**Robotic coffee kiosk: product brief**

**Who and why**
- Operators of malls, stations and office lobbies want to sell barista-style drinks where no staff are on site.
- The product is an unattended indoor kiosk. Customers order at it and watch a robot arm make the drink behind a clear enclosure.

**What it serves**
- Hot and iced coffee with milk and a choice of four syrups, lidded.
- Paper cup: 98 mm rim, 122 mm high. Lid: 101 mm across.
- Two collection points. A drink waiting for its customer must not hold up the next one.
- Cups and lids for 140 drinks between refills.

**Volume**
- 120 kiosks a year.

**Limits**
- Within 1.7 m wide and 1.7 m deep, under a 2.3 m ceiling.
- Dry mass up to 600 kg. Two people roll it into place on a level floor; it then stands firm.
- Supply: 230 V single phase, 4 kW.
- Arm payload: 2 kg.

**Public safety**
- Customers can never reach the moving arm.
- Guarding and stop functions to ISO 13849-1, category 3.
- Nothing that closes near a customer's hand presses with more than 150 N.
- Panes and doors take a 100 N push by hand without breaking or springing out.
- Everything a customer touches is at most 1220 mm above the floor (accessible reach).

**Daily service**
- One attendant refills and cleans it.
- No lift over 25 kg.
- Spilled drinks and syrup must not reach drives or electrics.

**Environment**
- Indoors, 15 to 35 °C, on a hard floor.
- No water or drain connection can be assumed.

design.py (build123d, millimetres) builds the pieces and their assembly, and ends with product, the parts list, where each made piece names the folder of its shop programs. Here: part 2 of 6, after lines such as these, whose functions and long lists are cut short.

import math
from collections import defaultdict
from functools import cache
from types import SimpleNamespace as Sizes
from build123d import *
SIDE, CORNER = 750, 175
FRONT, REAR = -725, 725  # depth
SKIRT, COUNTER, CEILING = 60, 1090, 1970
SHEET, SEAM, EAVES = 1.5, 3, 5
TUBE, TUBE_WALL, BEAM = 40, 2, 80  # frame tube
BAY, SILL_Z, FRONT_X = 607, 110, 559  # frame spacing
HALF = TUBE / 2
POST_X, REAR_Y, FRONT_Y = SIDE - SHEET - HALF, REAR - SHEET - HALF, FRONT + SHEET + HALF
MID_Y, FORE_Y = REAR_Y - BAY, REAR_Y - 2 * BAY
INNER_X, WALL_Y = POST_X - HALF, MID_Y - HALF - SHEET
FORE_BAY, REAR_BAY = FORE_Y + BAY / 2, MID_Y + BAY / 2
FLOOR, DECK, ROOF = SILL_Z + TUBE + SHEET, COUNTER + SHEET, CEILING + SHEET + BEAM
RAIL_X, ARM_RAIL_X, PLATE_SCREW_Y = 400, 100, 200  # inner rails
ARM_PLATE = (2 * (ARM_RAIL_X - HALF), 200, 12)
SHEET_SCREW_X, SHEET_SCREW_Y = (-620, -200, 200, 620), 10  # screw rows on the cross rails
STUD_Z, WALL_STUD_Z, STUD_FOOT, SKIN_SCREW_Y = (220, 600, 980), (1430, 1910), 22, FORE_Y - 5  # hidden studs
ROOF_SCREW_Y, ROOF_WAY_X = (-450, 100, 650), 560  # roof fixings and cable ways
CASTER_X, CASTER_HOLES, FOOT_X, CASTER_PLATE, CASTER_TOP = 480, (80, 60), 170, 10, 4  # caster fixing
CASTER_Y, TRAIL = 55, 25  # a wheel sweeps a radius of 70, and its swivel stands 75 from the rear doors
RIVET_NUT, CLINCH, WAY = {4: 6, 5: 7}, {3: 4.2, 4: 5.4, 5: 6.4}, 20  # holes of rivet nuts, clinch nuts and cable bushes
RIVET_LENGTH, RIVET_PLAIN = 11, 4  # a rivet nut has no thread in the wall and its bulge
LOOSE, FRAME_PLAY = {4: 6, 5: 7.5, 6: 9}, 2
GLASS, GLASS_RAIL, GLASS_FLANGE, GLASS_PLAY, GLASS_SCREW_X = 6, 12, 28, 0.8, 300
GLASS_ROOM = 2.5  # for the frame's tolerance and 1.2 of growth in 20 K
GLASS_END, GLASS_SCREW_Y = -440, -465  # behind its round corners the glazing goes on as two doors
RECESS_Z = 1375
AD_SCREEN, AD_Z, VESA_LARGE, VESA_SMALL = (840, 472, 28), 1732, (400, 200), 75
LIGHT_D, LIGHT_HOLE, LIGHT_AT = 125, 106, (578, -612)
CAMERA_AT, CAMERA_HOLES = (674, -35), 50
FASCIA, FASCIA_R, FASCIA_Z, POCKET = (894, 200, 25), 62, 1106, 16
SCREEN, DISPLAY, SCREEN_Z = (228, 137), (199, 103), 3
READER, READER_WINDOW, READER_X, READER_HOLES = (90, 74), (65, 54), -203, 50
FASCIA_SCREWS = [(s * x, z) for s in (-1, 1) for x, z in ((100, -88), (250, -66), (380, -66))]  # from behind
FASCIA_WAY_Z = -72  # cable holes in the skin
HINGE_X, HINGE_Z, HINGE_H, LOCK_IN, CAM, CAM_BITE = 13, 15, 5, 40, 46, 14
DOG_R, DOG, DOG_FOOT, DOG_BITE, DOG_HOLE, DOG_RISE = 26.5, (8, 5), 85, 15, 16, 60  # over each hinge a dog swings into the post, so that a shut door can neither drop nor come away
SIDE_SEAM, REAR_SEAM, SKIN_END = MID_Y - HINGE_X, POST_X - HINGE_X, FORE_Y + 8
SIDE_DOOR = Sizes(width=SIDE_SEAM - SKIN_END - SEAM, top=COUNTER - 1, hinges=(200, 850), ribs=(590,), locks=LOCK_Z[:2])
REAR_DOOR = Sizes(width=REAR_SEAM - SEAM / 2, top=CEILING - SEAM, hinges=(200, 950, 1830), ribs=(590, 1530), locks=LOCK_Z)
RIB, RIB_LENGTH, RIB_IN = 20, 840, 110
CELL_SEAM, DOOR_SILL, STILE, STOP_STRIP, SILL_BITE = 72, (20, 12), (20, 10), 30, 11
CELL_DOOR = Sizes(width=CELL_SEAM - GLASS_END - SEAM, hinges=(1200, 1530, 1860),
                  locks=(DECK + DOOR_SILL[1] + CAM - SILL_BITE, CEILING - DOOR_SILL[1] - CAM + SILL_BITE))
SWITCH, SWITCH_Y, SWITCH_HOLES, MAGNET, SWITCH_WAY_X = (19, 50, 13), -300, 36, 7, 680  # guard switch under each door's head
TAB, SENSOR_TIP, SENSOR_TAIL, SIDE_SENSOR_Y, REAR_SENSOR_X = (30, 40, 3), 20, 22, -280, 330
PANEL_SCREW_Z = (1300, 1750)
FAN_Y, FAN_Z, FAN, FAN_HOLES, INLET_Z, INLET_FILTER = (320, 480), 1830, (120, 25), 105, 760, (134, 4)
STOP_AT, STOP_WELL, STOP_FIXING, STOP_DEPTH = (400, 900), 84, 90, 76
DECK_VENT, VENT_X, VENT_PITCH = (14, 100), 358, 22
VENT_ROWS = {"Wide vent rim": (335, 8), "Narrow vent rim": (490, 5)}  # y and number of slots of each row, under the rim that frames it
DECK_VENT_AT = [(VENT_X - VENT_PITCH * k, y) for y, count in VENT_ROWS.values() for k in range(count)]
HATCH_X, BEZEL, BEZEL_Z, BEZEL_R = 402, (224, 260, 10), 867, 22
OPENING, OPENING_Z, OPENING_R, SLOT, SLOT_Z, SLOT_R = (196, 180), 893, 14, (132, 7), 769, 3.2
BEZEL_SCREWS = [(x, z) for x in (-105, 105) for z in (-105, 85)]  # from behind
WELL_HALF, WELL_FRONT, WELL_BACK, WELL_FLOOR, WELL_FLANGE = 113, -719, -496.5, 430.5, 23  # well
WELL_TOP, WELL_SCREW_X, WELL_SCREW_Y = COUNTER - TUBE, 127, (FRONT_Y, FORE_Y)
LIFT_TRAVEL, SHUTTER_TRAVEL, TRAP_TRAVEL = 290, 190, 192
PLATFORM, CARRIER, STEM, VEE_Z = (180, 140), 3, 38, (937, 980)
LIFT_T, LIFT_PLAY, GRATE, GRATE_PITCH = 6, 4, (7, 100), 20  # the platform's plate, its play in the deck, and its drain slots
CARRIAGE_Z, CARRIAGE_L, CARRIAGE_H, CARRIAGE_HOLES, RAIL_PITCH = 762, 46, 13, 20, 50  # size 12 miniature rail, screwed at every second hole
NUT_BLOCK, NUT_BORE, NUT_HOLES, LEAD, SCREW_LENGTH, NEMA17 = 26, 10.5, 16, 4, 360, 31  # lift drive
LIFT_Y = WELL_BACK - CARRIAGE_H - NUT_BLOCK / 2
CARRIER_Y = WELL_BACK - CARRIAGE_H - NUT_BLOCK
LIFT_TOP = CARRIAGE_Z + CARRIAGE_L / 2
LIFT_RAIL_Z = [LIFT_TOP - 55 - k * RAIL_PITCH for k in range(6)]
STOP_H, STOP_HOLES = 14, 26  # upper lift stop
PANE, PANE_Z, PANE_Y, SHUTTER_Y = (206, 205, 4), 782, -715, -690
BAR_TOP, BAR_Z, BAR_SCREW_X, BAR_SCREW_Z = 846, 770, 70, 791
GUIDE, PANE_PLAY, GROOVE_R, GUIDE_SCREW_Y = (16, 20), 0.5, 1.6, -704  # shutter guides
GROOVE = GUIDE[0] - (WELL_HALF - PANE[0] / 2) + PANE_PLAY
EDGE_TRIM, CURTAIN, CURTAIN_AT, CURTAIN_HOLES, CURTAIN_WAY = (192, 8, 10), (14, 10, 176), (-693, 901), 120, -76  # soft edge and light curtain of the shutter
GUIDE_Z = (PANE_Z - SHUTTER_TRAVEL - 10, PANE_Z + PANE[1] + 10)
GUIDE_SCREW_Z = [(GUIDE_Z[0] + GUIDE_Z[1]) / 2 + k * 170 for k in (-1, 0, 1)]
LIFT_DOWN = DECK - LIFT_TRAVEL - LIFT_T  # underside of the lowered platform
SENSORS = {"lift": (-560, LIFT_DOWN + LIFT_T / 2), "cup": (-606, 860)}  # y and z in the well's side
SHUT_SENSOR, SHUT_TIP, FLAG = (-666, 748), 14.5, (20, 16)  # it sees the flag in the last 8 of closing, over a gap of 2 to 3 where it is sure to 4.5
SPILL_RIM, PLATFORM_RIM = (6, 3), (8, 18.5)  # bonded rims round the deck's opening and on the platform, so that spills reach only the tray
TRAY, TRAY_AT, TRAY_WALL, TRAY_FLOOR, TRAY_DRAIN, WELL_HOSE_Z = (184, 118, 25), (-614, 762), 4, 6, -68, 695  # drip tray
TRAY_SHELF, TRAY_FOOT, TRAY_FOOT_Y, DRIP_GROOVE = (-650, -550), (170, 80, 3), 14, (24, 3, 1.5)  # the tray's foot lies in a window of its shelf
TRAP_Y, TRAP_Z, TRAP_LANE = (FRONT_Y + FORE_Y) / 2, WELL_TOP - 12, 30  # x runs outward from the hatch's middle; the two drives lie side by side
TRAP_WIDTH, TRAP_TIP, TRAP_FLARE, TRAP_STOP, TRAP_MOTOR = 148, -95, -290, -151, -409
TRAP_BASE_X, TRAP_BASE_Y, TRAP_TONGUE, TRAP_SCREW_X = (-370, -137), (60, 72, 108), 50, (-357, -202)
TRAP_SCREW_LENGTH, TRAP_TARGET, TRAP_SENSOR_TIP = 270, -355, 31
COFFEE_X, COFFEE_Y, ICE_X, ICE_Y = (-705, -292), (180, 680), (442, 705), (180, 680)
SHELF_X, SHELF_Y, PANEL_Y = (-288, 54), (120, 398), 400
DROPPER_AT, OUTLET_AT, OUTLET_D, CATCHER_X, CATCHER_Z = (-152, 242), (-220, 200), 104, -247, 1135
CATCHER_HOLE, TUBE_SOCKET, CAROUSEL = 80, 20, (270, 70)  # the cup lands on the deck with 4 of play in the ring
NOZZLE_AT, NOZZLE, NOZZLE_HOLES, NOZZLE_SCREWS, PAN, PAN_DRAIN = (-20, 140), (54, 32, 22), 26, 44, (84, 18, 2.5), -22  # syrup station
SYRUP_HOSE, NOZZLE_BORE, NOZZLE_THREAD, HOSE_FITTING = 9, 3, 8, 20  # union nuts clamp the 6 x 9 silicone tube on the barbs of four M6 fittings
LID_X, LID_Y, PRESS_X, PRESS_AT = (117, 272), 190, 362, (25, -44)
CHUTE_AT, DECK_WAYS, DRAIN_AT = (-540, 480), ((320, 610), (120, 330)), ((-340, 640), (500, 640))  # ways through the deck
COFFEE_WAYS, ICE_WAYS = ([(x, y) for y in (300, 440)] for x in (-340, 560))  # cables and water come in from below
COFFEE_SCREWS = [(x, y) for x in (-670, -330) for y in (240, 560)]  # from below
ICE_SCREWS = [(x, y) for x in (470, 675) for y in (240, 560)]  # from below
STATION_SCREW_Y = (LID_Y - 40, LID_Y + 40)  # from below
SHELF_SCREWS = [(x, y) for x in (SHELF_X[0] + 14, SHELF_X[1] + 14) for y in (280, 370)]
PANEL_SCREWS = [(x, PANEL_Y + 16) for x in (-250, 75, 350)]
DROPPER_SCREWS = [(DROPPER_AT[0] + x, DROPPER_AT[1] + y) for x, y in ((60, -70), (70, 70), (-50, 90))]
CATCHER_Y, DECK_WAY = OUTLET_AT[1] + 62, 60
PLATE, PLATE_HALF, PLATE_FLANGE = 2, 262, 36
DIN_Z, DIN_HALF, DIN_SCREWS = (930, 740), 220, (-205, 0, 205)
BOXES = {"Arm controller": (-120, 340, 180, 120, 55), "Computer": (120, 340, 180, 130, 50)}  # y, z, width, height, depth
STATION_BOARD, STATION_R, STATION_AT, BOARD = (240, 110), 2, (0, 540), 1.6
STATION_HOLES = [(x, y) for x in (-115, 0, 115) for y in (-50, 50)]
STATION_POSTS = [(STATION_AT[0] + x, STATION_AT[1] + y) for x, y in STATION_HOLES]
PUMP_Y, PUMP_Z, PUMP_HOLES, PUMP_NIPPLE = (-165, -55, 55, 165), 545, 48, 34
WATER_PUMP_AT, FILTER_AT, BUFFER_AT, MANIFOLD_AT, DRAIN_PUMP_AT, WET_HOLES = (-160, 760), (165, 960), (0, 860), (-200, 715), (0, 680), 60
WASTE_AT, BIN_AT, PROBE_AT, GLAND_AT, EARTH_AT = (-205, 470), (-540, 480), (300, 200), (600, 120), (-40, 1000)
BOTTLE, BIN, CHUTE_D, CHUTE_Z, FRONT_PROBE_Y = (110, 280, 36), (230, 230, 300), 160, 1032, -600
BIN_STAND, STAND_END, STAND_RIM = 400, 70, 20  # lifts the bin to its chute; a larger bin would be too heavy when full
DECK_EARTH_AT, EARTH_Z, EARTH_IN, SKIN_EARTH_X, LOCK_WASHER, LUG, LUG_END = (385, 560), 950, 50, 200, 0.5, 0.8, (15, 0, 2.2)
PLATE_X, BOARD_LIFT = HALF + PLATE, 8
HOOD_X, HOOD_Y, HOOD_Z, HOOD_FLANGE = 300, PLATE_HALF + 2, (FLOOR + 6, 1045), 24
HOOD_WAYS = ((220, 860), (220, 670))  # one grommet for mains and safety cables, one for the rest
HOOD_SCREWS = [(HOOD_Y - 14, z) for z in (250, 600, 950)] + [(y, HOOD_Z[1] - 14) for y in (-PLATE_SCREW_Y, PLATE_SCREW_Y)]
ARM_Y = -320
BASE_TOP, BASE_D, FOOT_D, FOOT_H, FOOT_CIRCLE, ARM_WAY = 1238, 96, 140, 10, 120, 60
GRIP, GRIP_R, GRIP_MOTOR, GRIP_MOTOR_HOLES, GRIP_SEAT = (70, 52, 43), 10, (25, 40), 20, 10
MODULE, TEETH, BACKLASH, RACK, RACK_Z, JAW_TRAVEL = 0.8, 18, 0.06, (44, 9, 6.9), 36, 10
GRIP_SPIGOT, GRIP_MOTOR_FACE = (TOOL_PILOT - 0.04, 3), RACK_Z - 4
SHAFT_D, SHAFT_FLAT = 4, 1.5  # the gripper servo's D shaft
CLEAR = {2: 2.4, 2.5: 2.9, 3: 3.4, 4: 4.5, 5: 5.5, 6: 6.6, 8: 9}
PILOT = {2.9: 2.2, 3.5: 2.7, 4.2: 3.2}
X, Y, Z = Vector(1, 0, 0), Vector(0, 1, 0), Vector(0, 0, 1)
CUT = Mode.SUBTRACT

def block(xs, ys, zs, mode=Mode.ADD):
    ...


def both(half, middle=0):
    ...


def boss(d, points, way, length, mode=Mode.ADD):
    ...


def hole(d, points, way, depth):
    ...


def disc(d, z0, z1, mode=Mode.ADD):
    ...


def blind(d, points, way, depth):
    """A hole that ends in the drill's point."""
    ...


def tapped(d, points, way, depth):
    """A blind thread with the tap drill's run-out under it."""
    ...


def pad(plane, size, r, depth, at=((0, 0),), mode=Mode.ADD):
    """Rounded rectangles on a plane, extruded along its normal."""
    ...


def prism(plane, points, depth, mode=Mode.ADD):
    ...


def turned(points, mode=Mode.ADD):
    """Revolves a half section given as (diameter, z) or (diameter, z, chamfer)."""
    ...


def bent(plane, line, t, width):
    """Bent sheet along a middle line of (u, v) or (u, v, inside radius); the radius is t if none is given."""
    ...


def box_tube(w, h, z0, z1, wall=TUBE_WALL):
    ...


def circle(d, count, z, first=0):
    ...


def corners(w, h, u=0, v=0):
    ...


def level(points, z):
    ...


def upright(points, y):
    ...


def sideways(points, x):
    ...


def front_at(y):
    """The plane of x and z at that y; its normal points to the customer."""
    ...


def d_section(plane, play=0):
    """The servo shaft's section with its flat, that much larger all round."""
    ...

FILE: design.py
@cache
def make_gripper_motor():
    face = GRIP_MOTOR_FACE
    with BuildPart() as part:
        disc(GRIP_MOTOR[0], face - GRIP_MOTOR[1], face)
        disc(7, face, face + 2)
        disc(SHAFT_D + 0.1, face - 8, face + 2, CUT)
        hole(2, circle(GRIP_MOTOR_HOLES, 2, face), -Z, 5)
    return part.part


@cache
def make_gripper_shaft():
    with BuildPart() as part:
        disc(SHAFT_D, RACK_Z - 12, RACK_Z + 0.2)
        extrude(d_section(Plane.XY.offset(RACK_Z + 0.2)), amount=6.3, dir=Z)
    return part.part


# ================================================================ welded frame
def hinge_rows(door):
    return [z for middle in door.hinges for z in both(HINGE_Z, middle)]


def wall_holes(d, points, way):
    """Holes through one wall of a tube."""
    hole(d, points, way, TUBE_WALL + 0.01)


def stud_holes(levels, way):
    """Room for a weld stud's foot in the near wall, and for its shank in the far one."""
    wall_holes(STUD_FOOT + LOOSE[6] - 6, [Z * z - way * HALF for z in levels], way)
    wall_holes(LOOSE[6], [Z * z + way * HALF for z in levels], -way)


def dog_levels(door):
    return [z + DOG_RISE for z in door.hinges]


WELL_SCREWS_X = [s * HATCH_X + x for s in (-1, 1) for x in both(WELL_SCREW_X)]
TRAP_SCREWS_X = [s * (HATCH_X + x) for s in (-1, 1) for x in TRAP_SCREW_X]
SIDE_SCREW_Y = (GLASS_SCREW_Y, *both(PLATE_SCREW_Y, FORE_BAY))
GLASS_SCREWS = [(x, FRONT_Y) for x in both(GLASS_SCREW_X)] + [(x, GLASS_SCREW_Y) for x in both(POST_X)]
SILL_SCREWS = [(x, y) for x in both(POST_X) for y in SIDE_SCREW_Y[1:]]
ROOF_BEAM_Y = (FORE_Y - 35, REAR_Y + HALF)


@cache
def make_rear_post():
    with BuildPart() as part:
        box_tube(TUBE, TUBE, SILL_Z, CEILING + SHEET)
        wall_holes(RIVET_NUT[5], [(HALF, 0, z) for z in hinge_rows(REAR_DOOR)], -X)
        wall_holes(RIVET_NUT[5], [(0, HALF, z) for z in hinge_rows(REAR_DOOR)], -Y)
        for way in (X, Y):  # one post serves both sides
            wall_holes(DOG_HOLE, [Z * z - way * HALF for z in dog_levels(REAR_DOOR)], way)
    return part.part


@cache
def make_middle_post():
    with BuildPart() as part:
        box_tube(TUBE, TUBE, SILL_Z, CEILING + SHEET)
        for s in (-1, 1):  # one post serves both sides
            wall_holes(RIVET_NUT[5], [(s * HALF, 0, z) for z in (*hinge_rows(SIDE_DOOR), *PANEL_SCREW_Z)], -X * s)
            wall_holes(RIVET_NUT[5], [(s * HALF, CELL_SEAM + HINGE_X - MID_Y, z) for z in hinge_rows(CELL_DOOR)], -X * s)
        wall_holes(DOG_HOLE, [(0, -HALF, z) for z in dog_levels(SIDE_DOOR)], Y)
        stud_holes(WALL_STUD_Z, Y)
    return part.part


@cache
def make_side_post():
    with BuildPart() as part:
        box_tube(TUBE, TUBE, SILL_Z, COUNTER)
        wall_holes(RIVET_NUT[5], [(HALF, y, z) for y in both(SKIN_SCREW_Y - FORE_Y) for z in STUD_Z], -X)
    return part.part


@cache
def make_front_post():
    with BuildPart() as part:
        box_tube(TUBE, TUBE, SILL_Z, COUNTER)
        stud_holes(STUD_Z, Y)
    return part.part


@cache
def make_cross_rail():
    with BuildPart() as part:
        box_tube(TUBE, TUBE, -INNER_X, INNER_X)
        wall_holes(RIVET_NUT[4], [(y, HALF, x) for x in SHEET_SCREW_X for y in both(SHEET_SCREW_Y)], -Y)
        wall_holes(RIVET_NUT[4], [(0, -HALF, x) for x in WELL_SCREWS_X + TRAP_SCREWS_X], Y)
    return part.part


@cache
def make_front_rail():
    with BuildPart() as part:
        box_tube(TUBE, TUBE, HALF - FRONT_X, FRONT_X - HALF)
        wall_holes(RIVET_NUT[4], [(0, HALF, x) for x in both(GLASS_SCREW_X)], -Y)
        wall_holes(RIVET_NUT[4], [(0, -HALF, x) for x in WELL_SCREWS_X + TRAP_SCREWS_X], Y)
        stud_holes([0], X)
    return part.part


@cache
def make_short_rail():
    with BuildPart() as part:
        box_tube(TUBE, TUBE, *both(BAY / 2 - HALF))
    return part.part


@cache
def make_drilled_rail():
    with BuildPart() as part:
        box_tube(TUBE, TUBE, *both(BAY / 2 - HALF))
        wall_holes(RIVET_NUT[4], [(HALF, 0, y) for y in both(PLATE_SCREW_Y)], -X)
    return part.part


@cache
def make_side_rail():
    with BuildPart() as part:
        box_tube(TUBE, TUBE, *both(BAY / 2 - HALF))
        wall_holes(RIVET_NUT[4], [(HALF, 0, y - FORE_BAY) for y in SIDE_SCREW_Y], -X)
    return part.part


@cache
def make_floor_joist():
    with BuildPart() as part:
        box_tube(RIB, RIB, *both(BAY / 2 - HALF), SHEET)
    return part.part


@cache
def make_stub_rail():
    with BuildPart() as part:
        box_tube(TUBE, TUBE, FRONT_Y + HALF, FORE_Y - HALF)
    return part.part


@cache
def make_roof_beam():
    with BuildPart() as part:
        box_tube(BEAM, TUBE, *ROOF_BEAM_Y)
        wall_holes(RIVET_NUT[4], [(BEAM / 2, 0, y) for y in ROOF_SCREW_Y], -X)
        wall_holes(RIVET_NUT[4], [(-BEAM / 2, 0, y) for y in SIDE_SCREW_Y], X)
    return part.part


@cache
def make_cross_beam():
    with BuildPart() as part:
        box_tube(TUBE, BEAM, -INNER_X, INNER_X)
        wall_holes(RIVET_NUT[4], [(-SHEET_SCREW_Y, -BEAM / 2, x) for x in SHEET_SCREW_X], Y)
        hole(WAY, [(-HALF, 0, ROOF_WAY_X)], X, TUBE)
    return part.part


@cache
def make_arm_plate():
    with BuildPart() as part:
        pad(Plane.XY.offset(-ARM_PLATE[2]), ARM_PLATE, 2, ARM_PLATE[2])
        hole(ARM_WAY, [(0, 0, 0)], -Z, ARM_PLATE[2])
        hole(6, circle(FOOT_CIRCLE, 4, 0, 45) + circle(FOOT_CIRCLE, 2, 0), -Z, ARM_PLATE[2])  # four threads and two dowels
    return part.part


@cache
def make_caster_plate():
    front, back = -CASTER_HOLES[1] / 2 - 15, CASTER_Y + HALF - 6
    with BuildPart() as part:
        pad(Plane.XY.offset(-CASTER_PLATE / 2), (FOOT_X + 90, back - front), 5, CASTER_PLATE, [(FOOT_X / 2 - 10, (front + back) / 2)])
        hole(8, level(corners(*CASTER_HOLES), CASTER_PLATE / 2), -Z, CASTER_PLATE)
        hole(17, [(FOOT_X, 0, CASTER_PLATE / 2)], -Z, CASTER_PLATE)
    return part.part


@cache
def make_sensor_tab():
    with BuildPart() as part:
        pad(Plane.XY.offset(-TAB[2]), TAB, 1, TAB[2])
        hole(12.5, [(0, 0, 0)], -Z, TAB[2])
    return part.part


# ================================================================ skins, deck, glazing and roof
def wrap_line(inset, t, end):
    """The middle line of a sheet that wraps the front and its two round corners."""
    x, y, r = SIDE - inset - t / 2, FRONT + inset + t / 2, CORNER - inset - t
    return [(-x, end), (-x, y, r), (x, y, r), (x, end)]


def plan(inset, end, z, t):
    """A plate with the cabinet's round front corners."""
    with BuildSketch(Plane.XY.offset(z)) as outline:
        with Locations((0, (FRONT + inset + end) / 2)):
            Rectangle(2 * (SIDE - inset), end - FRONT - inset)
        fillet(outline.vertices().group_by(Axis.Y)[0], CORNER - inset)
    extrude(outline.sketch, amount=t, dir=Z)


def bezel_screws(side):
    return [(side * HATCH_X + x, BEZEL_Z + z) for x, z in BEZEL_SCREWS]


@cache
def make_front_skin():
    with BuildPart() as part:
        bent(Plane.XY.offset(SKIRT), wrap_line(0, SHEET, SKIN_END), SHEET, COUNTER - SKIRT)
        pad(front_at(FRONT + SHEET), (OPENING[0] + 1, OPENING[1] + 1), OPENING_R, SHEET, [(x, OPENING_Z) for x in both(HATCH_X)], CUT)
        hole(CLEAR[3], upright(bezel_screws(-1) + bezel_screws(1), FRONT), Y, SHEET)
        hole(CLEAR[4], [(x, FRONT, FASCIA_Z + z) for x, z in FASCIA_SCREWS], Y, SHEET)
        hole(WAY, [(x, FRONT, FASCIA_Z + FASCIA_WAY_Z) for x in (0, READER_X)], Y, SHEET)
        hole(LOOSE[5], [(-SIDE, SKIN_SCREW_Y, z) for z in STUD_Z], X, 2 * SIDE)  # its ends spring over the frame's width, 1.5 with 15 N
    return part.part


def rail_screws(*rows):
    return [(x, y) for y in rows for x in SHEET_SCREW_X]


CELL_SCREWS = rail_screws(FORE_Y - SHEET_SCREW_Y, MID_Y - SHEET_SCREW_Y)
BAY_SCREWS = rail_screws(*both(BAY / 2 - SHEET_SCREW_Y))
PLATFORM_Y, LIFT_OPENING = CARRIER_Y - PLATFORM[1] / 2, [size + 2 * LIFT_PLAY for size in PLATFORM]
STATION_SCREWS = [(x, y) for x in (*LID_X, PRESS_X) for y in STATION_SCREW_Y]
PAN_DRAIN_AT = (NOZZLE_AT[0] + PAN_DRAIN, NOZZLE_AT[1])
STAND_SCREWS = corners(180, 120, BIN_AT[0], BIN_AT[1] - 20)  # between the floor's joists and rail
CEILING_WAYS = [CAMERA_AT, *[(x, SWITCH_Y) for x in both(SWITCH_WAY_X)]]


@cache
def make_front_deck():
    with BuildPart() as part:
        plan(0, MID_Y - HALF - FRAME_PLAY, 0, SHEET)
        block(both(INNER_X - FRAME_PLAY), (MID_Y - TUBE, MID_Y), (0, SHEET))
        pad(Plane.XY, LIFT_OPENING, 3, SHEET, [(x, PLATFORM_Y) for x in both(HATCH_X)], CUT)  # lift openings
        hole(LOOSE[4], level(CELL_SCREWS + GLASS_SCREWS + SILL_SCREWS, 0), Z, SHEET)
        hole(ARM_WAY, [(0, ARM_Y, 0)], Z, SHEET)
        hole(LOOSE[6], [p + Y * ARM_Y for p in circle(FOOT_CIRCLE, 4, 0, 45) + circle(FOOT_CIRCLE, 2, 0)], Z, SHEET)
    return part.part


@cache
def make_deck_rim():
    with BuildPart() as part:
        pad(Plane.XY, [size + 2 * SPILL_RIM[0] for size in LIFT_OPENING], 3 + SPILL_RIM[0], SPILL_RIM[1])
        pad(Plane.XY, LIFT_OPENING, 3, SPILL_RIM[1], mode=CUT)
    return part.part


@cache
def make_vent_rim(name):
    inside = (VENT_PITCH * (VENT_ROWS[name][1] - 1) + DECK_VENT[0] + 2, DECK_VENT[1] + 2)
    with BuildPart() as part:
        pad(Plane.XY, [size + 2 * SPILL_RIM[0] for size in inside], 3 + SPILL_RIM[0], SPILL_RIM[1])
        pad(Plane.XY, inside, 3, SPILL_RIM[1], mode=CUT)
    return part.part


@cache
def make_rear_deck():  # its joints with the front deck and the posts are sealed with food-grade silicone
    with BuildPart() as part:
        pad(Plane.XY, (2 * (INNER_X - FRAME_PLAY), BAY + HALF - 1), 2, SHEET, [(0, REAR_BAY + HALF / 2)])
        hole(LOOSE[4], [(x, y + REAR_BAY, 0) for x, y in BAY_SCREWS], Z, SHEET)
        hole(CLEAR[4], level(SHELF_SCREWS + PANEL_SCREWS + STATION_SCREWS, 0), Z, SHEET)
        hole(CLEAR[6], level(COFFEE_SCREWS + ICE_SCREWS, 0), Z, SHEET)
        hole(CHUTE_D, [(*CHUTE_AT, 0)], Z, SHEET)
        hole(DECK_WAY, level(DECK_WAYS, 0), Z, SHEET)
        hole(WAY, level(COFFEE_WAYS + ICE_WAYS, 0), Z, SHEET)
        hole(24, level(DRAIN_AT, 0), Z, SHEET)
        hole(12.5, [(*PAN_DRAIN_AT, 0)], Z, SHEET)
        pad(Plane.XY, DECK_VENT, 5, SHEET, DECK_VENT_AT, CUT)  # warm air rises from the cabinet to the fans
    return part.part


@cache
def make_floor_plate():
    with BuildPart() as part:
        pad(Plane.XY, (2 * (INNER_X - FRAME_PLAY), BAY - 1), 2, SHEET)
        hole(LOOSE[4], level(BAY_SCREWS + [(x, y) for x in (0, RAIL_X) for y in both(PLATE_SCREW_Y)], 0), Z, SHEET)
        hole(20.5, [(*GLAND_AT, 0)], Z, SHEET)
        hole(PILOT[4.2], [(x, y - REAR_BAY, 0) for x, y in STAND_SCREWS], Z, SHEET)  # used in the rear bay
    return part.part


@cache
def make_nose_plate():  # the floor under the wells; a silicone bead seals it to posts and skin
    with BuildPart() as part:
        plan(SHEET + FRAME_PLAY, FORE_Y - FRAME_PLAY, 0, SHEET)
        pad(Plane.XY, (TUBE + 2 * FRAME_PLAY,) * 2, 2, SHEET, [(s * x, y) for s in (-1, 1) for x, y in ((FRONT_X, FRONT_Y), (POST_X, FORE_Y))], CUT)
    return part.part


@cache
def make_ceiling():
    with BuildPart() as part:
        plan(SHEET + 0.5 - EAVES, MID_Y - HALF - FRAME_PLAY, 0, SHEET)
        block(both(INNER_X - FRAME_PLAY), (MID_Y - TUBE, MID_Y), (0, SHEET))
        hole(LOOSE[4], level(CELL_SCREWS + GLASS_SCREWS[2:] + SILL_SCREWS, 0), Z, SHEET)
        hole(CLEAR[4], [(CAMERA_AT[0], y, 0) for y in both(CAMERA_HOLES / 2, CAMERA_AT[1])], Z, SHEET)
        hole(CLINCH[4], level(GLASS_SCREWS[:2], 0), Z, SHEET)
        hole(LIGHT_HOLE, [(x, LIGHT_AT[1], 0) for x in both(LIGHT_AT[0])], Z, SHEET)
        hole(WAY, level(CEILING_WAYS, 0), Z, SHEET)
    return part.part


@cache
def make_roof_top():
    with BuildPart() as part:
        plan(SHEET - EAVES, REAR + EAVES - SHEET, 0, SHEET)
        fillet(part.edges().filter_by(Axis.Z).group_by(Axis.Y)[-1], 2)
        hole(LOOSE[4], [(x, y, 0) for x in both(POST_X) for y in ROOF_SCREW_Y], Z, SHEET)
    return part.part


@cache
def make_front_band():
    with BuildPart() as part:
        bent(Plane.XY, wrap_line(-EAVES, SHEET, MID_Y), SHEET, BEAM + 2 * SHEET)
    return part.part


@cache
def make_rear_band():
    x, y = SIDE + EAVES - SHEET / 2, REAR + EAVES - SHEET / 2
    with BuildPart() as part:
        bent(Plane.XY, [(x, MID_Y), (x, y), (-x, y), (-x, MID_Y)], SHEET, BEAM + 2 * SHEET)
    return part.part


GLASS_LEG = SHEET + GLASS + GLASS_PLAY  # the pane lies against the outer leg; the play at the inner one takes the sheet's tolerance and the sealant
GLASS_SECTION = [(0, 0), (GLASS_FLANGE, 0), (GLASS_FLANGE, SHEET), (GLASS_LEG + SHEET, SHEET), (GLASS_LEG + SHEET, GLASS_RAIL),
                 (GLASS_LEG, GLASS_RAIL), (GLASS_LEG, SHEET), (SHEET, SHEET), (SHEET, GLASS_RAIL), (0, GLASS_RAIL)]


@cache
def make_glazing():
    with BuildPart() as part:
        bent(Plane.XY, wrap_line(SHEET, GLASS, GLASS_END), GLASS, CEILING - DECK - 2 * SHEET - GLASS_ROOM)
    return part.part

@cache
def make_glazing_rail():
    with BuildPart() as part:
        with BuildLine() as path:
            FilletPolyline(*[p[:2] for p in wrap_line(0, 0, GLASS_END)], radius=CORNER)
        with BuildSketch(Plane((-SIDE, GLASS_END, 0), x_dir=X, z_dir=-Y)):
            Polygon(*GLASS_SECTION, align=None)
        sweep(path=path.wire())
        hole(LOOSE[4], level(GLASS_SCREWS, 0), Z, SHEET)
    return part.part


GLASS_INSIDE, CELL_MIDDLE, CELL_HEIGHT = SIDE - SHEET - GLASS, (DECK + CEILING) / 2, CEILING - DECK
SILL_X, BETWEEN_SILLS = GLASS_INSIDE - DOOR_SILL[0] / 2, CELL_HEIGHT - 2 * (DOOR_SILL[1] + SEAM)
SWITCH_SCREW_Y = both(SWITCH_HOLES / 2, SWITCH_Y)


@cache
def make_cell_door():
    door = CELL_DOOR
    with BuildPart() as part:
        pad(front_at(GLASS / 2), (door.width - SEAM / 2, CELL_HEIGHT - 2 * SEAM), 2, GLASS, [((door.width + SEAM / 2) / 2, CELL_MIDDLE)])
        hole(7, [(HINGE_X, -GLASS, z) for z in hinge_rows(door)], Y, 2 * GLASS)  # room for the pane's growth
        hole(20.5, [(door.width - LOCK_IN, -GLASS, z) for z in door.locks], Y, 2 * GLASS)
    return part.part


@cache
def make_door_stile():
    """Stiffens the pane's rear edge and takes the screws of the hinges."""
    with BuildPart() as part:
        block(both(STILE[0] / 2), both(STILE[1] / 2), both(BETWEEN_SILLS / 2, CELL_MIDDLE))
        hole(5, [(0, -STILE[1] / 2, z) for z in hinge_rows(CELL_DOOR)], Y, STILE[1])
    return part.part


def sill_points(ys):
    return [(POST_X - SILL_X, y, -DOOR_SILL[1] / 2) for y in ys]


@cache
def make_door_sill(head):  # the pane shuts against it and a cam turns behind it; the head also carries the guard switch
    with BuildPart() as part:
        block(both(DOOR_SILL[0] / 2), (GLASS_END + 1, WALL_Y - 1), both(DOOR_SILL[1] / 2))
        hole(LOOSE[4], sill_points(SIDE_SCREW_Y[1:]), Z, DOOR_SILL[1])
        if head:
            hole(4, sill_points(SWITCH_SCREW_Y), Z, DOOR_SILL[1])
    return part.part


@cache
def make_stop_strip():  # bonded behind the glazing's edge, it backs the door's front edge
    with BuildPart() as part:
        pad(Plane.YZ.offset(-GLASS / 2), (STOP_STRIP, BETWEEN_SILLS), 2, GLASS)
    return part.part


AD_WAY = (120, AD_Z)


@cache
def make_back_wall():
    y, top = WALL_Y + SHEET / 2, CEILING - 0.5
    with BuildPart() as part:
        bent(Plane.YZ.offset(3 - INNER_X), [(y, top), (y, RECESS_Z + SHEET / 2), (y + 20, RECESS_Z + SHEET / 2)], SHEET, 2 * INNER_X - 6)
        block(both(SIDE - SHEET), (WALL_Y, WALL_Y + SHEET), (RECESS_Z + 5, top))
        hole(CLEAR[6], upright(corners(*VESA_LARGE, 0, AD_Z), WALL_Y), Y, SHEET)
        hole(WAY, upright([AD_WAY], WALL_Y), Y, SHEET)
    return part.part


def vent(at):
    """Slots within a fan's circle."""
    for k in range(-4, 5):
        pad(Plane.YZ.offset(SIDE - SHEET), (2 * round(math.sqrt(55 ** 2 - (11 * k) ** 2)), 6), 2.5, SHEET, [(at[0], at[1] + 11 * k)], CUT)


FAN_SCREWS = [p for y in FAN_Y for p in corners(FAN_HOLES, FAN_HOLES, y, FAN_Z)]
STOP_FIXINGS = corners(STOP_FIXING, STOP_FIXING, *STOP_AT)
PANEL_SCREWS_SIDE = [(MID_Y, z) for z in PANEL_SCREW_Z] + [(REAR_Y, z + HINGE_Z) for z in REAR_DOOR.hinges]


@cache
def make_side_panel(side):
    x, y = SIDE - SHEET / 2, REAR - SHEET / 2
    with BuildPart() as part:
        bent(Plane.XY.offset(SKIRT), [(x, SIDE_SEAM + SEAM / 2), (x, y), (REAR_SEAM + SEAM / 2, y)], SHEET, CEILING - SKIRT)
        hole(LOOSE[5], sideways(PANEL_SCREWS_SIDE + [(MID_Y, z) for z in hinge_rows(SIDE_DOOR)], SIDE), -X, SHEET)
        hole(LOOSE[5], [(POST_X, REAR, z) for z in hinge_rows(REAR_DOOR)], -Y, SHEET)
        hole(CLEAR[4], sideways(FAN_SCREWS, SIDE), -X, SHEET)
        pad(Plane.YZ.offset(SIDE - SHEET), (2 * (HINGE_X + 12), 2 * (HINGE_Z + 12)), 2, SHEET, [(CELL_SEAM, z) for z in CELL_DOOR.hinges], CUT)  # round the cell door's hinges
        for at in [(y, z) for y in FAN_Y for z in (FAN_Z, INLET_Z)]:
            vent(at)
        if side > 0:
            hole(STOP_WELL, sideways([STOP_AT], SIDE), -X, SHEET)
            hole(CLEAR[4], sideways(STOP_FIXINGS, SIDE), -X, SHEET)
        else:
            mirror(about=Plane.YZ, mode=Mode.REPLACE)
    return part.part


DOOR = {"Side door": SIDE_DOOR, "Rear door": REAR_DOOR}


@cache
def make_door(name):
    door = DOOR[name]
    with BuildPart() as part:
        pad(front_at(SHEET / 2), (door.width - SEAM / 2, door.top - SKIRT), 2, SHEET, [((door.width + SEAM / 2) / 2, (door.top + SKIRT) / 2)])
        hole(CLINCH[5], [(HINGE_X, -SHEET, z) for z in hinge_rows(door)], Y, 2 * SHEET)
        hole(20.5, [(door.width - LOCK_IN, -SHEET, z) for z in door.locks], Y, 2 * SHEET)
    return part.part


@cache
def make_door_dog():  # an arc about the hinge's pin, on a foot that is welded to the door
    (width, t), pin = DOG, [(0, -HINGE_H, -DOG[1] / 2)]
    with BuildPart() as part:
        boss(2 * DOG_R + width, pin, Z, t)
        block((0, DOG_FOOT), (SHEET, SHEET + width), both(t / 2))
        hole(2 * DOG_R - width, pin, Z, t)
        block((HALF - HINGE_X - DOG_BITE, DOG_FOOT), (SHEET, 2 * DOG_R), both(t / 2), Mode.INTERSECT)
    return part.part


@cache
def make_door_rib():
    with BuildPart() as part:
        box_tube(RIB, RIB, *both(RIB_LENGTH / 2), SHEET)
    return part.part


@cache
def make_cross_rib(name):  # closes each pair of ribs to a frame
    with BuildPart() as part:
        box_tube(RIB, RIB, *both(DOOR[name].width / 2 - RIB_IN - RIB / 2), SHEET)
    return part.part


# ================================================================ fascia and hatches
READER_SCREWS = [(x, 0) for x in both(READER_HOLES / 2, READER_X)]
SCREEN_SCREWS = corners(VESA_SMALL, VESA_SMALL, 0, SCREEN_Z)
FASCIA_POCKETS = [((0, SCREEN_Z), (SCREEN[0] + 1, SCREEN[1] + 1), 3.5), ((READER_X, 0), (READER[0] + 1, READER[1] + 1), 6.5)]
FASCIA_WAYS = [((0, FASCIA_WAY_Z + 5), (16, 34)), ((READER_X, FASCIA_WAY_Z + 17), (16, 58))]  # cable channels in the back
FASCIA_EDGE, BEZEL_EDGE, WAY_DEPTH, HEAD_ROOM, HEAD_DEPTH, FASCIA_PILOT, BEZEL_PILOT = 4, 2, 15, 9, 4, 17, 7.2


@cache
def make_fascia():
    front = FASCIA[2]
    with BuildPart() as part:
        pad(Plane.XY, FASCIA, FASCIA_R, front)
        fillet(part.edges().group_by(Axis.Z)[-1], FASCIA_EDGE)
        for at, size, r in FASCIA_POCKETS:
            pad(Plane.XY.offset(front - POCKET), size, r, POCKET, [at], CUT)
        for at, size in FASCIA_WAYS:
            pad(Plane.XY, size, 4, WAY_DEPTH, [at], CUT)
        hole(CLEAR[4], level(SCREEN_SCREWS + READER_SCREWS, 0), Z, front - POCKET)
        hole(HEAD_ROOM, level(SCREEN_SCREWS + READER_SCREWS, 0), Z, HEAD_DEPTH)
        blind(PILOT[4.2], level(FASCIA_SCREWS, 0), Z, FASCIA_PILOT)
    return part.part


@cache
def make_hatch_bezel():
    with BuildPart() as part:
        pad(Plane.XY, BEZEL, BEZEL_R, BEZEL[2])
        pad(Plane.XY, OPENING, OPENING_R, BEZEL[2], [(0, OPENING_Z - BEZEL_Z)], CUT)
        fillet(part.edges().group_by(Axis.Z)[-1], BEZEL_EDGE)
        pad(Plane.XY, SLOT, SLOT_R, BEZEL[2], [(0, SLOT_Z - BEZEL_Z)], CUT)
        blind(PILOT[2.9], level(BEZEL_SCREWS, 0), Z, BEZEL_PILOT)
    return part.part


STOP_SCREWS = [(x, LIFT_TOP + STOP_H / 2) for x in both(STOP_HOLES / 2)]
SIDE_FIXINGS = [(GUIDE_SCREW_Y, z) for z in GUIDE_SCREW_Z], [(CURTAIN_AT[0], z) for z in both(CURTAIN_HOLES / 2, CURTAIN_AT[1])]
CURTAIN_LEAD = (CURTAIN_AT[0], CURTAIN_AT[1] + CURTAIN_WAY)


def well_wall(s, back):
    """One side of the well with its hanging flange; it turns along the back as far as the point given."""
    x, low = s * (WELL_HALF + SHEET / 2), WELL_FLOOR - 22
    bent(Plane.XY.offset(low), [(x, WELL_FRONT), (x, back[1]), back], SHEET, WELL_TOP - 6 - low)
    bent(front_at(WELL_BACK - 4), [(x, WELL_TOP - 12), (x, WELL_TOP - SHEET / 2), (s * (WELL_HALF + WELL_FLANGE), WELL_TOP - SHEET / 2)], SHEET, WELL_BACK - 4 - WELL_FRONT)
    hole(LOOSE[4], [(s * WELL_SCREW_X, y, WELL_TOP) for y in WELL_SCREW_Y], -Z, SHEET)  # flanges and screws
    hole(CLEAR[3], sideways(SIDE_FIXINGS[0] + SIDE_FIXINGS[1], s * WELL_HALF), X * s, SHEET)
    hole(8, sideways([CURTAIN_LEAD], s * WELL_HALF), X * s, SHEET)


@cache
def make_well():
    with BuildPart() as part:
        well_wall(-1, (WELL_HALF - SHEET, WELL_BACK + SHEET / 2))
        hole(CLINCH[3], [(0, WELL_BACK, z) for z in LIFT_RAIL_Z], Y, SHEET)
        hole(CLEAR[3], upright(STOP_SCREWS, WELL_BACK), Y, SHEET)
        hole(20.5, [(-WELL_HALF, TRAY_AT[0], WELL_HOSE_Z)], -X, SHEET)
    return part.part


@cache
def make_well_cheek():
    with BuildPart() as part:
        well_wall(1, (WELL_HALF - 20, WELL_BACK + 1.5 * SHEET))
        hole(12.5, sideways([*SENSORS.values(), SHUT_SENSOR], WELL_HALF), X, SHEET)
    return part.part


def channel(top, back, depth, t=SHEET, flange=-19):
    """A shelf across the well, with a flange down or up each side."""
    x, z = WELL_HALF - t / 2, top - t / 2
    bent(front_at(back), [(-x, z + flange), (-x, z), (x, z), (x, z + flange)], t, depth)


LOW_STOP_AT = (15.5, LIFT_Y)


@cache
def make_well_floor():
    with BuildPart() as part:
        channel(WELL_FLOOR, WELL_BACK - 0.5, WELL_BACK - 0.5 - WELL_FRONT)
        hole(22.5, [(0, y, WELL_FLOOR) for y in (LIFT_Y, SHUTTER_Y)], -Z, SHEET)  # NEMA 17 pilot
        hole(CLEAR[3], level(corners(NEMA17, NEMA17, 0, LIFT_Y) + corners(NEMA17, NEMA17, 0, SHUTTER_Y), WELL_FLOOR), -Z, SHEET)
        hole(CLINCH[3], [(*LOW_STOP_AT, WELL_FLOOR)], -Z, SHEET)
    return part.part


@cache
def make_well_sill():  # takes a hand that leans on it; its lip turns spills back into the drip tray
    top, back, front, half = LIFT_DOWN - 2, CARRIER_Y - PLATFORM[1] + 10, WELL_FRONT + GUIDE[1] + 1, WELL_HALF - GUIDE[0] - 1
    with BuildPart() as part:
        channel(top, back, back - front, PLATE, 19)
        bent(Plane.YZ.offset(-half), [(back, top - PLATE / 2), (front - 4.5, top - PLATE / 2), (front - 4.5, OPENING_Z - OPENING[1] / 2)], PLATE, 2 * half)
    return part.part


TRAY_POCKET, TRAY_R = [size - 2 * TRAY_WALL for size in TRAY[:2]], 8


@cache
def make_tray_shelf():  # with the tray out, the well's floor is washed through its window
    with BuildPart() as part:
        channel(TRAY_AT[1], TRAY_SHELF[1], TRAY_SHELF[1] - TRAY_SHELF[0])
        pad(Plane.XY.offset(TRAY_AT[1] - SHEET), (TRAY_FOOT[0] + 1, TRAY_FOOT[1] + 1), TRAY_R, SHEET, [(0, TRAY_AT[0] + TRAY_FOOT_Y)], CUT)
    return part.part


@cache
def make_drip_tray():  # holds a cupful and drains into a funnel; with the lift up it is lifted out through the hatch
    (ring, width, depth), under = DRIP_GROOVE, [(TRAY_DRAIN, 0, -TRAY_FOOT[2])]
    with BuildPart() as part:
        block(both(TRAY[0] / 2), both(TRAY[1] / 2), (0, TRAY[2]))
        pad(Plane.XY.offset(-TRAY_FOOT[2]), TRAY_FOOT, TRAY_R, TRAY_FOOT[2], [(0, TRAY_FOOT_Y)])
        pad(Plane.XY.offset(TRAY_FLOOR), TRAY_POCKET, TRAY_R, TRAY[2], mode=CUT)
        hole(ring, under, Z, depth)  # keeps drops from creeping along the underside
        boss(ring - 2 * width, under, Z, depth)
        hole(12.5, under, Z, TRAY_FOOT[2] + TRAY_FLOOR)
    return part.part


CARRIAGE_SCREWS = corners(CARRIAGE_HOLES, CARRIAGE_HOLES, 0, CARRIAGE_Z)
NUT_SCREWS = [(0, y) for y in both(NUT_HOLES / 2)]
NUT_Z = CARRIAGE_Z - CARRIAGE_L / 2


@cache
def make_lift_carrier():
    y, z, half = CARRIER_Y - LIFT_T / 2, DECK - LIFT_T / 2, PLATFORM[0] / 2
    with BuildPart() as part:
        bent(Plane.YZ.offset(-half), [(y, NUT_Z), (y, z, 1.5 * LIFT_T), (CARRIER_Y - PLATFORM[1], z)], LIFT_T, 2 * half)
        for s in (-1, 1):
            prism(front_at(CARRIER_Y), [(s * STEM / 2, NUT_Z), (s * STEM / 2, VEE_Z[0]), (s * half, VEE_Z[1]), (s * half, NUT_Z)], LIFT_T, CUT)
        pad(Plane.XY.offset(DECK - LIFT_T), GRATE, 3, LIFT_T, [((k - 3.5) * GRATE_PITCH, CARRIER_Y - PLATFORM[1] + 10 + GRATE[1] / 2) for k in range(8)], CUT)
        hole(CLEAR[3], upright(CARRIAGE_SCREWS, CARRIER_Y), -Y, LIFT_T)
    return part.part


@cache
def make_platform_rim():  # open at the front, where the sill catches what runs off
    (width, behind), depth = PLATFORM_RIM, PLATFORM[1] - PLATFORM_RIM[1]
    with BuildPart() as part:
        pad(Plane.XY, (PLATFORM[0], depth), 2, SPILL_RIM[1], [(0, -behind - depth / 2)])
        pad(Plane.XY, (PLATFORM[0] - 2 * width, PLATFORM[1]), 3, SPILL_RIM[1], [(0, -behind - width - PLATFORM[1] / 2)], CUT)
    return part.part


@cache
def make_nut_block():
    with BuildPart() as part:
        block(both(STEM / 2), both(NUT_BLOCK / 2), both(CARRIAGE_L / 2))
        hole(NUT_BORE, [(0, 0, -CARRIAGE_L / 2)], Z, CARRIAGE_L)
        hole(CLEAR[3], upright(corners(CARRIAGE_HOLES, CARRIAGE_HOLES), -NUT_BLOCK / 2), Y, NUT_BLOCK)
        tapped(3, level(NUT_SCREWS, -CARRIAGE_L / 2), Z, 8)
    return part.part


@cache
def make_lift_stop():
    with BuildPart() as part:
        block(both(STEM / 2), (LIFT_Y - 9, WELL_BACK), (LIFT_TOP, LIFT_TOP + STOP_H))
        hole(8.3, [(0, LIFT_Y, LIFT_TOP)], Z, STOP_H)
        blind(PILOT[2.9], upright(STOP_SCREWS, WELL_BACK), -Y, 10)
    return part.part


@cache
def make_shutter():
    with BuildPart() as part:
        block(both(PANE[0] / 2), (PANE_Y, PANE_Y + PANE[2]), (PANE_Z, PANE_Z + PANE[1]))
        hole(5, [(x, PANE_Y, BAR_SCREW_Z) for x in both(BAR_SCREW_X)], Y, PANE[2])
    return part.part


@cache
def make_shutter_bar():
    y, z, back = PANE_Y + PANE[2] + CARRIER / 2, BAR_Z + CARRIER / 2, SHUTTER_Y + 14
    flag_x, flag_z = PLATFORM[0] / 2 + 2 * CARRIER, both(FLAG[1] / 2, SHUT_SENSOR[1])
    with BuildPart() as part:
        bent(Plane.YZ.offset(-PLATFORM[0] / 2), [(y, BAR_TOP), (y, z), (back, z)], CARRIER, PLATFORM[0])
        bent(front_at(back), [(0, z), (flag_x - CARRIER / 2, z), (flag_x - CARRIER / 2, flag_z[0])], CARRIER, FLAG[0])  # flag
        block((flag_x - CARRIER, flag_x), (back, back + FLAG[0]), flag_z)
        hole(CLINCH[4], [(x, y - CARRIER / 2, BAR_SCREW_Z) for x in both(BAR_SCREW_X)], Y, CARRIER)
        hole(NUT_BORE, [(0, SHUTTER_Y, BAR_Z)], Z, CARRIER)
        hole(3, [(x, SHUTTER_Y, BAR_Z) for x in both(NUT_HOLES / 2)], Z, CARRIER)
    return part.part


GUIDE_MID = sum(GUIDE_Z) / 2
GUIDE_PILOTS = [(0, GUIDE_SCREW_Y, z - GUIDE_MID) for z in GUIDE_SCREW_Z]
GROOVE_SIZE, GROOVE_Y = (PANE[2] + 0.8, PANE[1] + SHUTTER_TRAVEL + 1.05), PANE_Y + PANE[2] / 2


@cache
def make_shutter_guide():
    with BuildPart() as part:
        block((-GUIDE[0], 0), (WELL_FRONT, WELL_FRONT + GUIDE[1]), both(GUIDE_Z[1] - GUIDE_MID))
        pad(Plane.YZ.offset(-GUIDE[0]), GROOVE_SIZE, GROOVE_R, GROOVE, [(GROOVE_Y, 0)], CUT)  # the groove's ends stop the shutter
        blind(PILOT[2.9], GUIDE_PILOTS, -X, 8.5)
    return part.part


# Each trap runs on the lift's rail, carriage, nut block and stop, laid on their backs
LAID = Plane((TRAP_STOP, TRAP_LANE, TRAP_Z), x_dir=-Y, z_dir=X).location * Pos(0, -WELL_BACK, -LIFT_TOP)
PARKED = LAID * Pos(Z=-TRAP_TRAVEL)
TRAP_FACE, TRAP_TOP = LIFT_TOP + TRAP_MOTOR - TRAP_STOP, TRAP_Z + CARRIAGE_H + NUT_BLOCK + LIFT_T
TRAP_RAIL_Z = [LIFT_TOP - 10 - k * RAIL_PITCH for k in range(4)]
TRAP_SCREWS, TRAP_SENSOR = [(x, y) for x in TRAP_SCREW_X for y in both(FORE_Y - TRAP_Y)], (TRAP_TARGET + TRAP_TRAVEL, 0)


def spot(place, point):
    return (place * Pos(Vector(point))).position


def spots(place, points):
    return [spot(place, p) for p in points]


@cache
def make_trap_base():
    (inner, outer), (flat, slope, edge), low, high = TRAP_BASE_X, TRAP_BASE_Y, TRAP_Z - PLATE / 2, WELL_TOP - PLATE / 2
    wall = TRAP_MOTOR + PLATE / 2
    with BuildPart() as part:
        bent(Plane.YZ.offset(inner), [(-edge, high), (-slope, high), (-flat, low), (flat, low), (slope, high), (edge, high)], PLATE, outer - inner)
        bent(front_at(TRAP_LANE + TRAP_TONGUE / 2), [(inner + 10, low), (wall, low), (wall, COUNTER - 4)], PLATE, TRAP_TONGUE)
        hole(LOOSE[4], level(TRAP_SCREWS, WELL_TOP), -Z, PLATE)
        hole(12.5, level([TRAP_SENSOR], TRAP_Z), -Z, PLATE)
        hole(CLINCH[3], spots(LAID, [(0, WELL_BACK, z) for z in TRAP_RAIL_Z]), -Z, PLATE)
        hole(CLEAR[3], spots(LAID, upright(STOP_SCREWS, WELL_BACK)), -Z, PLATE)
        hole(22.5, [spot(LAID, (0, LIFT_Y, TRAP_FACE))], X, PLATE)  # NEMA 17 pilot
        hole(CLEAR[3], spots(LAID, level(corners(NEMA17, NEMA17, 0, LIFT_Y), TRAP_FACE)), X, PLATE)
        hole(CLINCH[3], [spot(LAID, (*LOW_STOP_AT, TRAP_FACE))], X, PLATE)
    return part.part


@cache
def make_trap():
    half, tail = TRAP_WIDTH / 2, TRAP_STOP - TRAP_TRAVEL - CARRIAGE_L
    with BuildPart() as part:
        prism(Plane.XY.offset(TRAP_TOP - LIFT_T), [(tail, TRAP_LANE - STEM / 2), (TRAP_FLARE, -half), (TRAP_TIP, -half), (TRAP_TIP, half), (TRAP_FLARE, half), (tail, TRAP_LANE + STEM / 2)], LIFT_T)
        fillet(part.edges().filter_by(Axis.Z), 3)
        hole(CLEAR[3], spots(PARKED, upright(CARRIAGE_SCREWS, CARRIER_Y)), Z, LIFT_T)
        hole(8, [(TRAP_TARGET, 0, TRAP_TOP)], -Z, LIFT_T)  # a bolt's head is the sensor's target
    return part.part


# ================================================================ recess
INLETS = [p + Vector(NOZZLE_AT) for p in circle(NOZZLE_HOLES, 4, RECESS_Z + SHEET + NOZZLE[2] + HOSE_FITTING, 45)]
NOZZLE_SCREW_AT = [(NOZZLE_AT[0] + x, NOZZLE_AT[1]) for x in both(NOZZLE_SCREWS / 2)]


@cache
def make_station_shelf():
    left, right, top, foot = SHELF_X[0] + SHEET / 2, SHELF_X[1] - SHEET / 2, RECESS_Z + SHEET / 2, DECK + SHEET / 2
    with BuildPart() as part:
        bent(front_at(SHELF_Y[1]), [(left + 25, foot), (left, foot), (left, top), (right, top), (right, foot), (right + 25, foot)], SHEET, SHELF_Y[1] - SHELF_Y[0])
        block((right - SHEET, right + 25), (SHELF_Y[0], LID_Y + 70), (DECK, DECK + 6), CUT)  # room for the lid dispenser
        block((left + 4, right - 4), (WALL_Y + 25, SHELF_Y[0] + 1), (RECESS_Z, RECESS_Z + SHEET))
        hole(OUTLET_D + 2, [(*OUTLET_AT, RECESS_Z)], Z, SHEET)
        hole(NOZZLE[1] + 0.5, [(*NOZZLE_AT, RECESS_Z)], Z, SHEET)
        hole(CLEAR[4], level(DROPPER_SCREWS + NOZZLE_SCREW_AT, RECESS_Z), Z, SHEET)
        hole(PILOT[4.2], level(SHELF_SCREWS, DECK), Z, SHEET)
    return part.part


@cache
def make_recess_panel():
    y, top, foot = PANEL_Y + SHEET / 2, RECESS_Z + SHEET / 2, DECK + SHEET / 2
    with BuildPart() as part:
        bent(Plane.YZ.offset(SHELF_X[0]), [(y + 28, foot), (y, foot), (y, top), (y + 20, top)], SHEET, ICE_X[0] - 3 - SHELF_X[0])
        hole(PILOT[4.2], level(PANEL_SCREWS, DECK), Z, SHEET)
    return part.part


@cache
def make_cup_catcher():
    top, low = RECESS_Z - CARRIER / 2, CATCHER_Z + CARRIER / 2
    with BuildPart() as part:
        bent(Plane.YZ.offset(CATCHER_X - 11), [(CATCHER_Y + 40, top), (CATCHER_Y, top), (CATCHER_Y, low), (OUTLET_AT[1], low)], CARRIER, 22)
        boss(OUTLET_D, [(*OUTLET_AT, CATCHER_Z)], Z, CARRIER)  # ring
        hole(CATCHER_HOLE, [(*OUTLET_AT, CATCHER_Z)], Z, CARRIER)
    return part.part


@cache
def make_nozzle_head():
    d, spigot, height = NOZZLE
    with BuildPart() as part:
        turned([(0, height), (d, height, 1), (d, 0), (spigot, 0), (spigot, -3, 0.5), (0, -3)])
        hole(NOZZLE_BORE, circle(NOZZLE_HOLES, 4, height, 45), -Z, height + 3)
        tapped(6, circle(NOZZLE_HOLES, 4, height, 45), -Z, NOZZLE_THREAD)
        tapped(4, circle(NOZZLE_SCREWS, 2, 0), Z, 9)
    return part.part


@cache
def make_drain_pan():
    d, rim, floor = PAN
    with BuildPart() as part:  # the floor falls to the fitting, whose flange lies sunk in it
        turned([(12.5, 0), (d, 0, 0.5), (d, rim, 0.5), (d - 6, rim, 0.5), (d - 6, 8), (21, floor + 1.5), (21, floor), (12.5, floor)])
    return part.part


# ================================================================ mounting plates and station board
def mounting_plate():
    x, low, top = HALF + PLATE / 2, FLOOR + PLATE / 2, WELL_TOP - PLATE / 2
    bent(front_at(PLATE_HALF), [(x - PLATE_FLANGE, low), (x, low), (x, top), (x - PLATE_FLANGE, top)], PLATE, 2 * PLATE_HALF)
    hole(LOOSE[4], [(0, y, FLOOR) for y in both(PLATE_SCREW_Y)], Z, WELL_TOP - FLOOR)


def box_screws(name):
    y, z, w, h, _ = BOXES[name]
    return corners(w - 40, h + 16, y, z)


DIN_POINTS = [(y, z) for z in DIN_Z for y in DIN_SCREWS]
PLATE_NUTS = DIN_POINTS + [p for name in BOXES for p in box_screws(name)] + HOOD_SCREWS
WET_UNITS = {"Water manifold": MANIFOLD_AT, "Water pump": WATER_PUMP_AT, "Water filter": FILTER_AT, "Buffer tank": BUFFER_AT, "Drain pump": DRAIN_PUMP_AT}
WET_SCREWS = {name: [(y, at[1]) for y in both(WET_HOLES / 2, at[0])] for name, at in WET_UNITS.items()}
PUMP_SCREWS = [(y + dy, PUMP_Z) for y in PUMP_Y for dy in both(PUMP_HOLES / 2)]


@cache
def make_electrical_plate():
    with BuildPart() as part:
        mounting_plate()
        hole(CLINCH[4], sideways(PLATE_NUTS, HALF), X, PLATE)
        hole(CLINCH[3], sideways(STATION_POSTS, HALF), X, PLATE)  # standoffs
    return part.part


@cache
def make_mains_hood():
    """A roof over the electrical plate and a wall toward the plumbing; the locked side door closes the bay."""
    x, (low, top), r = PLATE_X + SHEET / 2, HOOD_Z, 1.5 * SHEET
    with BuildPart() as part:
        bent(Plane.YZ.offset(x + 4), [(HOOD_Y, low), (HOOD_Y, top, r), (-PLATE_HALF, top)], SHEET, HOOD_X - x - 4)
        bent(Plane.XY.offset(low), [(x + 12, HOOD_Y), (x, HOOD_Y, r), (x, HOOD_Y - HOOD_FLANGE)], SHEET, top - HOOD_FLANGE - 2 - low)
        bent(front_at(HOOD_Y - 5), [(x + 12, top), (x, top, r), (x, top - HOOD_FLANGE)], SHEET, HOOD_Y - 5 + PLATE_HALF)
        hole(CLEAR[4], sideways(HOOD_SCREWS, PLATE_X), X, SHEET)
        hole(DECK_WAY, upright(HOOD_WAYS, HOOD_Y - SHEET / 2), Y, SHEET)
    return part.part


@cache
def make_pump_plate():
    with BuildPart() as part:
        mounting_plate()
        hole(33, [(HALF, y, PUMP_Z) for y in PUMP_Y], X, PLATE)
        hole(CLINCH[3], sideways(PUMP_SCREWS, HALF), X, PLATE)
        hole(CLEAR[5], sideways([p for points in WET_SCREWS.values() for p in points], HALF), X, PLATE)
    return part.part


@cache
def make_bin_stand():  # open to the rear; its edge rises past the shelf and keeps the bin under the chute
    x, y = [size / 2 + 1 + SHEET / 2 for size in BIN[:2]]
    with BuildPart() as part:
        bent(Plane.XY, [(-x, STAND_END), (-x, -y), (x, -y), (x, STAND_END)], SHEET, BIN_STAND + STAND_RIM)
    return part.part


@cache
def make_bin_shelf():  # one carries the bin; another, turned over, is the stand's foot
    x, z = BIN[0] / 2 + 1 - SHEET / 2, -SHEET / 2
    with BuildPart() as part:
        bent(front_at(STAND_END), [(-x, -20), (-x, z), (x, z), (x, -20)], SHEET, STAND_END + BIN[1] / 2 - 1)
        hole(CLEAR[4], [(u - BIN_AT[0], v - BIN_AT[1], 0) for u, v in STAND_SCREWS], -Z, SHEET)
    return part.part


@cache
def make_station_board():
    with BuildPart() as part:
        pad(Plane.XY, STATION_BOARD, STATION_R, BOARD)
        hole(3.2, level(STATION_HOLES, 0), Z, BOARD)
    return part.part


# ================================================================ bought units, drawn to their outlines
def hexagon(across, z0, z1, mode=Mode.ADD):
    with BuildSketch(Plane.XY.offset(z0)) as outline:
        RegularPolygon(across / 2, 6, major_radius=False)
    extrude(outline.sketch, amount=z1 - z0, dir=Z, mode=mode)


SECURITY = {"FLANGED": "flanged button head", "SECURE": "countersunk head"}  # no screw that the public can reach takes a plain key

@cache
def make_screw(kind, d, length):
    with BuildPart() as part:
        disc(d, -length, 0)
        if kind in ("ISO10642", "SECURE"):
            turned([(0, 0), (2.24 * d, 0), (d, -0.62 * d), (0, -0.62 * d)])
            hexagon(0.6 * d, -0.45 * d, 0, CUT)
        elif kind == "ISO4017":
            hexagon(13, 0, 5.3)
        elif kind == "ISO4762":
            turned([(0, 0), ({2: 3.8, 2.5: 4.5, 3: 5.5, 4: 7, 6: 10}[d], 0), ({2: 3.8, 2.5: 4.5, 3: 5.5, 4: 7, 6: 10}[d], d, 0.1 * d), (0, d)])
            hexagon(0.8 * d, 0.45 * d, d, CUT)
        else:
            head, height = (1.75 * d if d == 6 else 1.9 * d), (0.83 * d if kind == "TAPPING" else 0.55 * d)
            turned([(0, 0), (head, 0), (head, 0.2 * height), (0.85 * head, 0.55 * height), (0.5 * head, height), (0, height)])
            hexagon(0.6 * d, 0.3 * height, height, CUT)
        if kind == "FLANGED":
            disc(2.35 * d, 0, 0.15 * d)
        if kind in SECURITY:  # the pin in the socket, whose lobes are left off
            disc(0.25 * d, -0.5 * d, 0.45 * d * (kind == "FLANGED"))
    return part.part


@cache
def make_nut(d, height):
    across = {4: 7, 6: 10, 12: 18, 16: 24, 20: 30}[d]
    with BuildPart() as part:
        hexagon(across, 0, height)
        disc(d, 0, height, CUT)
    return part.part


@cache
def make_flange_nut():
    with BuildPart() as part:
        add(make_nut(6, 6))
        turned([(6, 0), (14.2, 0), (14.2, 1.1), (9, 2.2), (6, 2.2)])
    return part.part


@cache
def make_rivet_nut(d):  # the bulge that setting raises behind the wall is left off
    with BuildPart() as part:
        turned([(d + 0.4, 0), (RIVET_NUT[d], 0), (RIVET_NUT[d], RIVET_LENGTH), (d, RIVET_LENGTH), (d, RIVET_PLAIN), (d + 0.4, RIVET_PLAIN)])
    return part.part


@cache
def make_clinch_nut(d):
    with BuildPart() as part:
        disc({3: 6.3, 4: 7.9, 5: 8.7}[d], 0, min(d / 2, 2))
        disc(CLINCH[d], -0.9, 0)
        disc(d, -0.9, 2, CUT)
    return part.part


@cache
def make_pin(d, length, bore=0):
    with BuildPart() as part:
        turned([(bore, 0), (d, 0), (d, length), (bore, length)] if bore else [(0, 0), (d, 0, d / 10), (d, length, d / 10), (0, length)])
    return part.part


@cache
def make_weld_stud(d, length):
    with BuildPart() as part:
        turned([(0, 0), (STUD_FOOT, 0), (STUD_FOOT, 2), (d, 2), (d, length, d / 10), (0, length)])
    return part.part


@cache
def make_earth_lug():
    with BuildPart() as part:
        disc(8, 0, LUG)
        block((0, 9), both(2), (0, LUG))
        boss(2 * LUG_END[2], [LUG_END], -X, 8)
        disc(4.3, 0, LUG, CUT)
    return part.part


CASTER_H, FOOT_TOP, WELD_NUT = SILL_Z - CASTER_PLATE, 148, 14.8


@cache
def make_caster():
    with BuildPart() as part:
        pad(Plane.XY.offset(CASTER_H - CASTER_TOP), (100, 80), 8, CASTER_TOP)
        disc(56, CASTER_H - 18, CASTER_H - CASTER_TOP)
        prism(Plane.YZ.offset(-9), [(-24, CASTER_H - 18), (TRAIL - 14, 24), (TRAIL + 14, 24), (TRAIL + 14, 55), (24, CASTER_H - 18)], 18)
        hole(CLEAR[8], level(corners(*CASTER_HOLES), CASTER_H), -Z, CASTER_TOP)
        for s in (-1, 1):
            boss(75, [(s * 9, TRAIL, 37.5)], X * s, 22)  # twin wheels
    return part.part
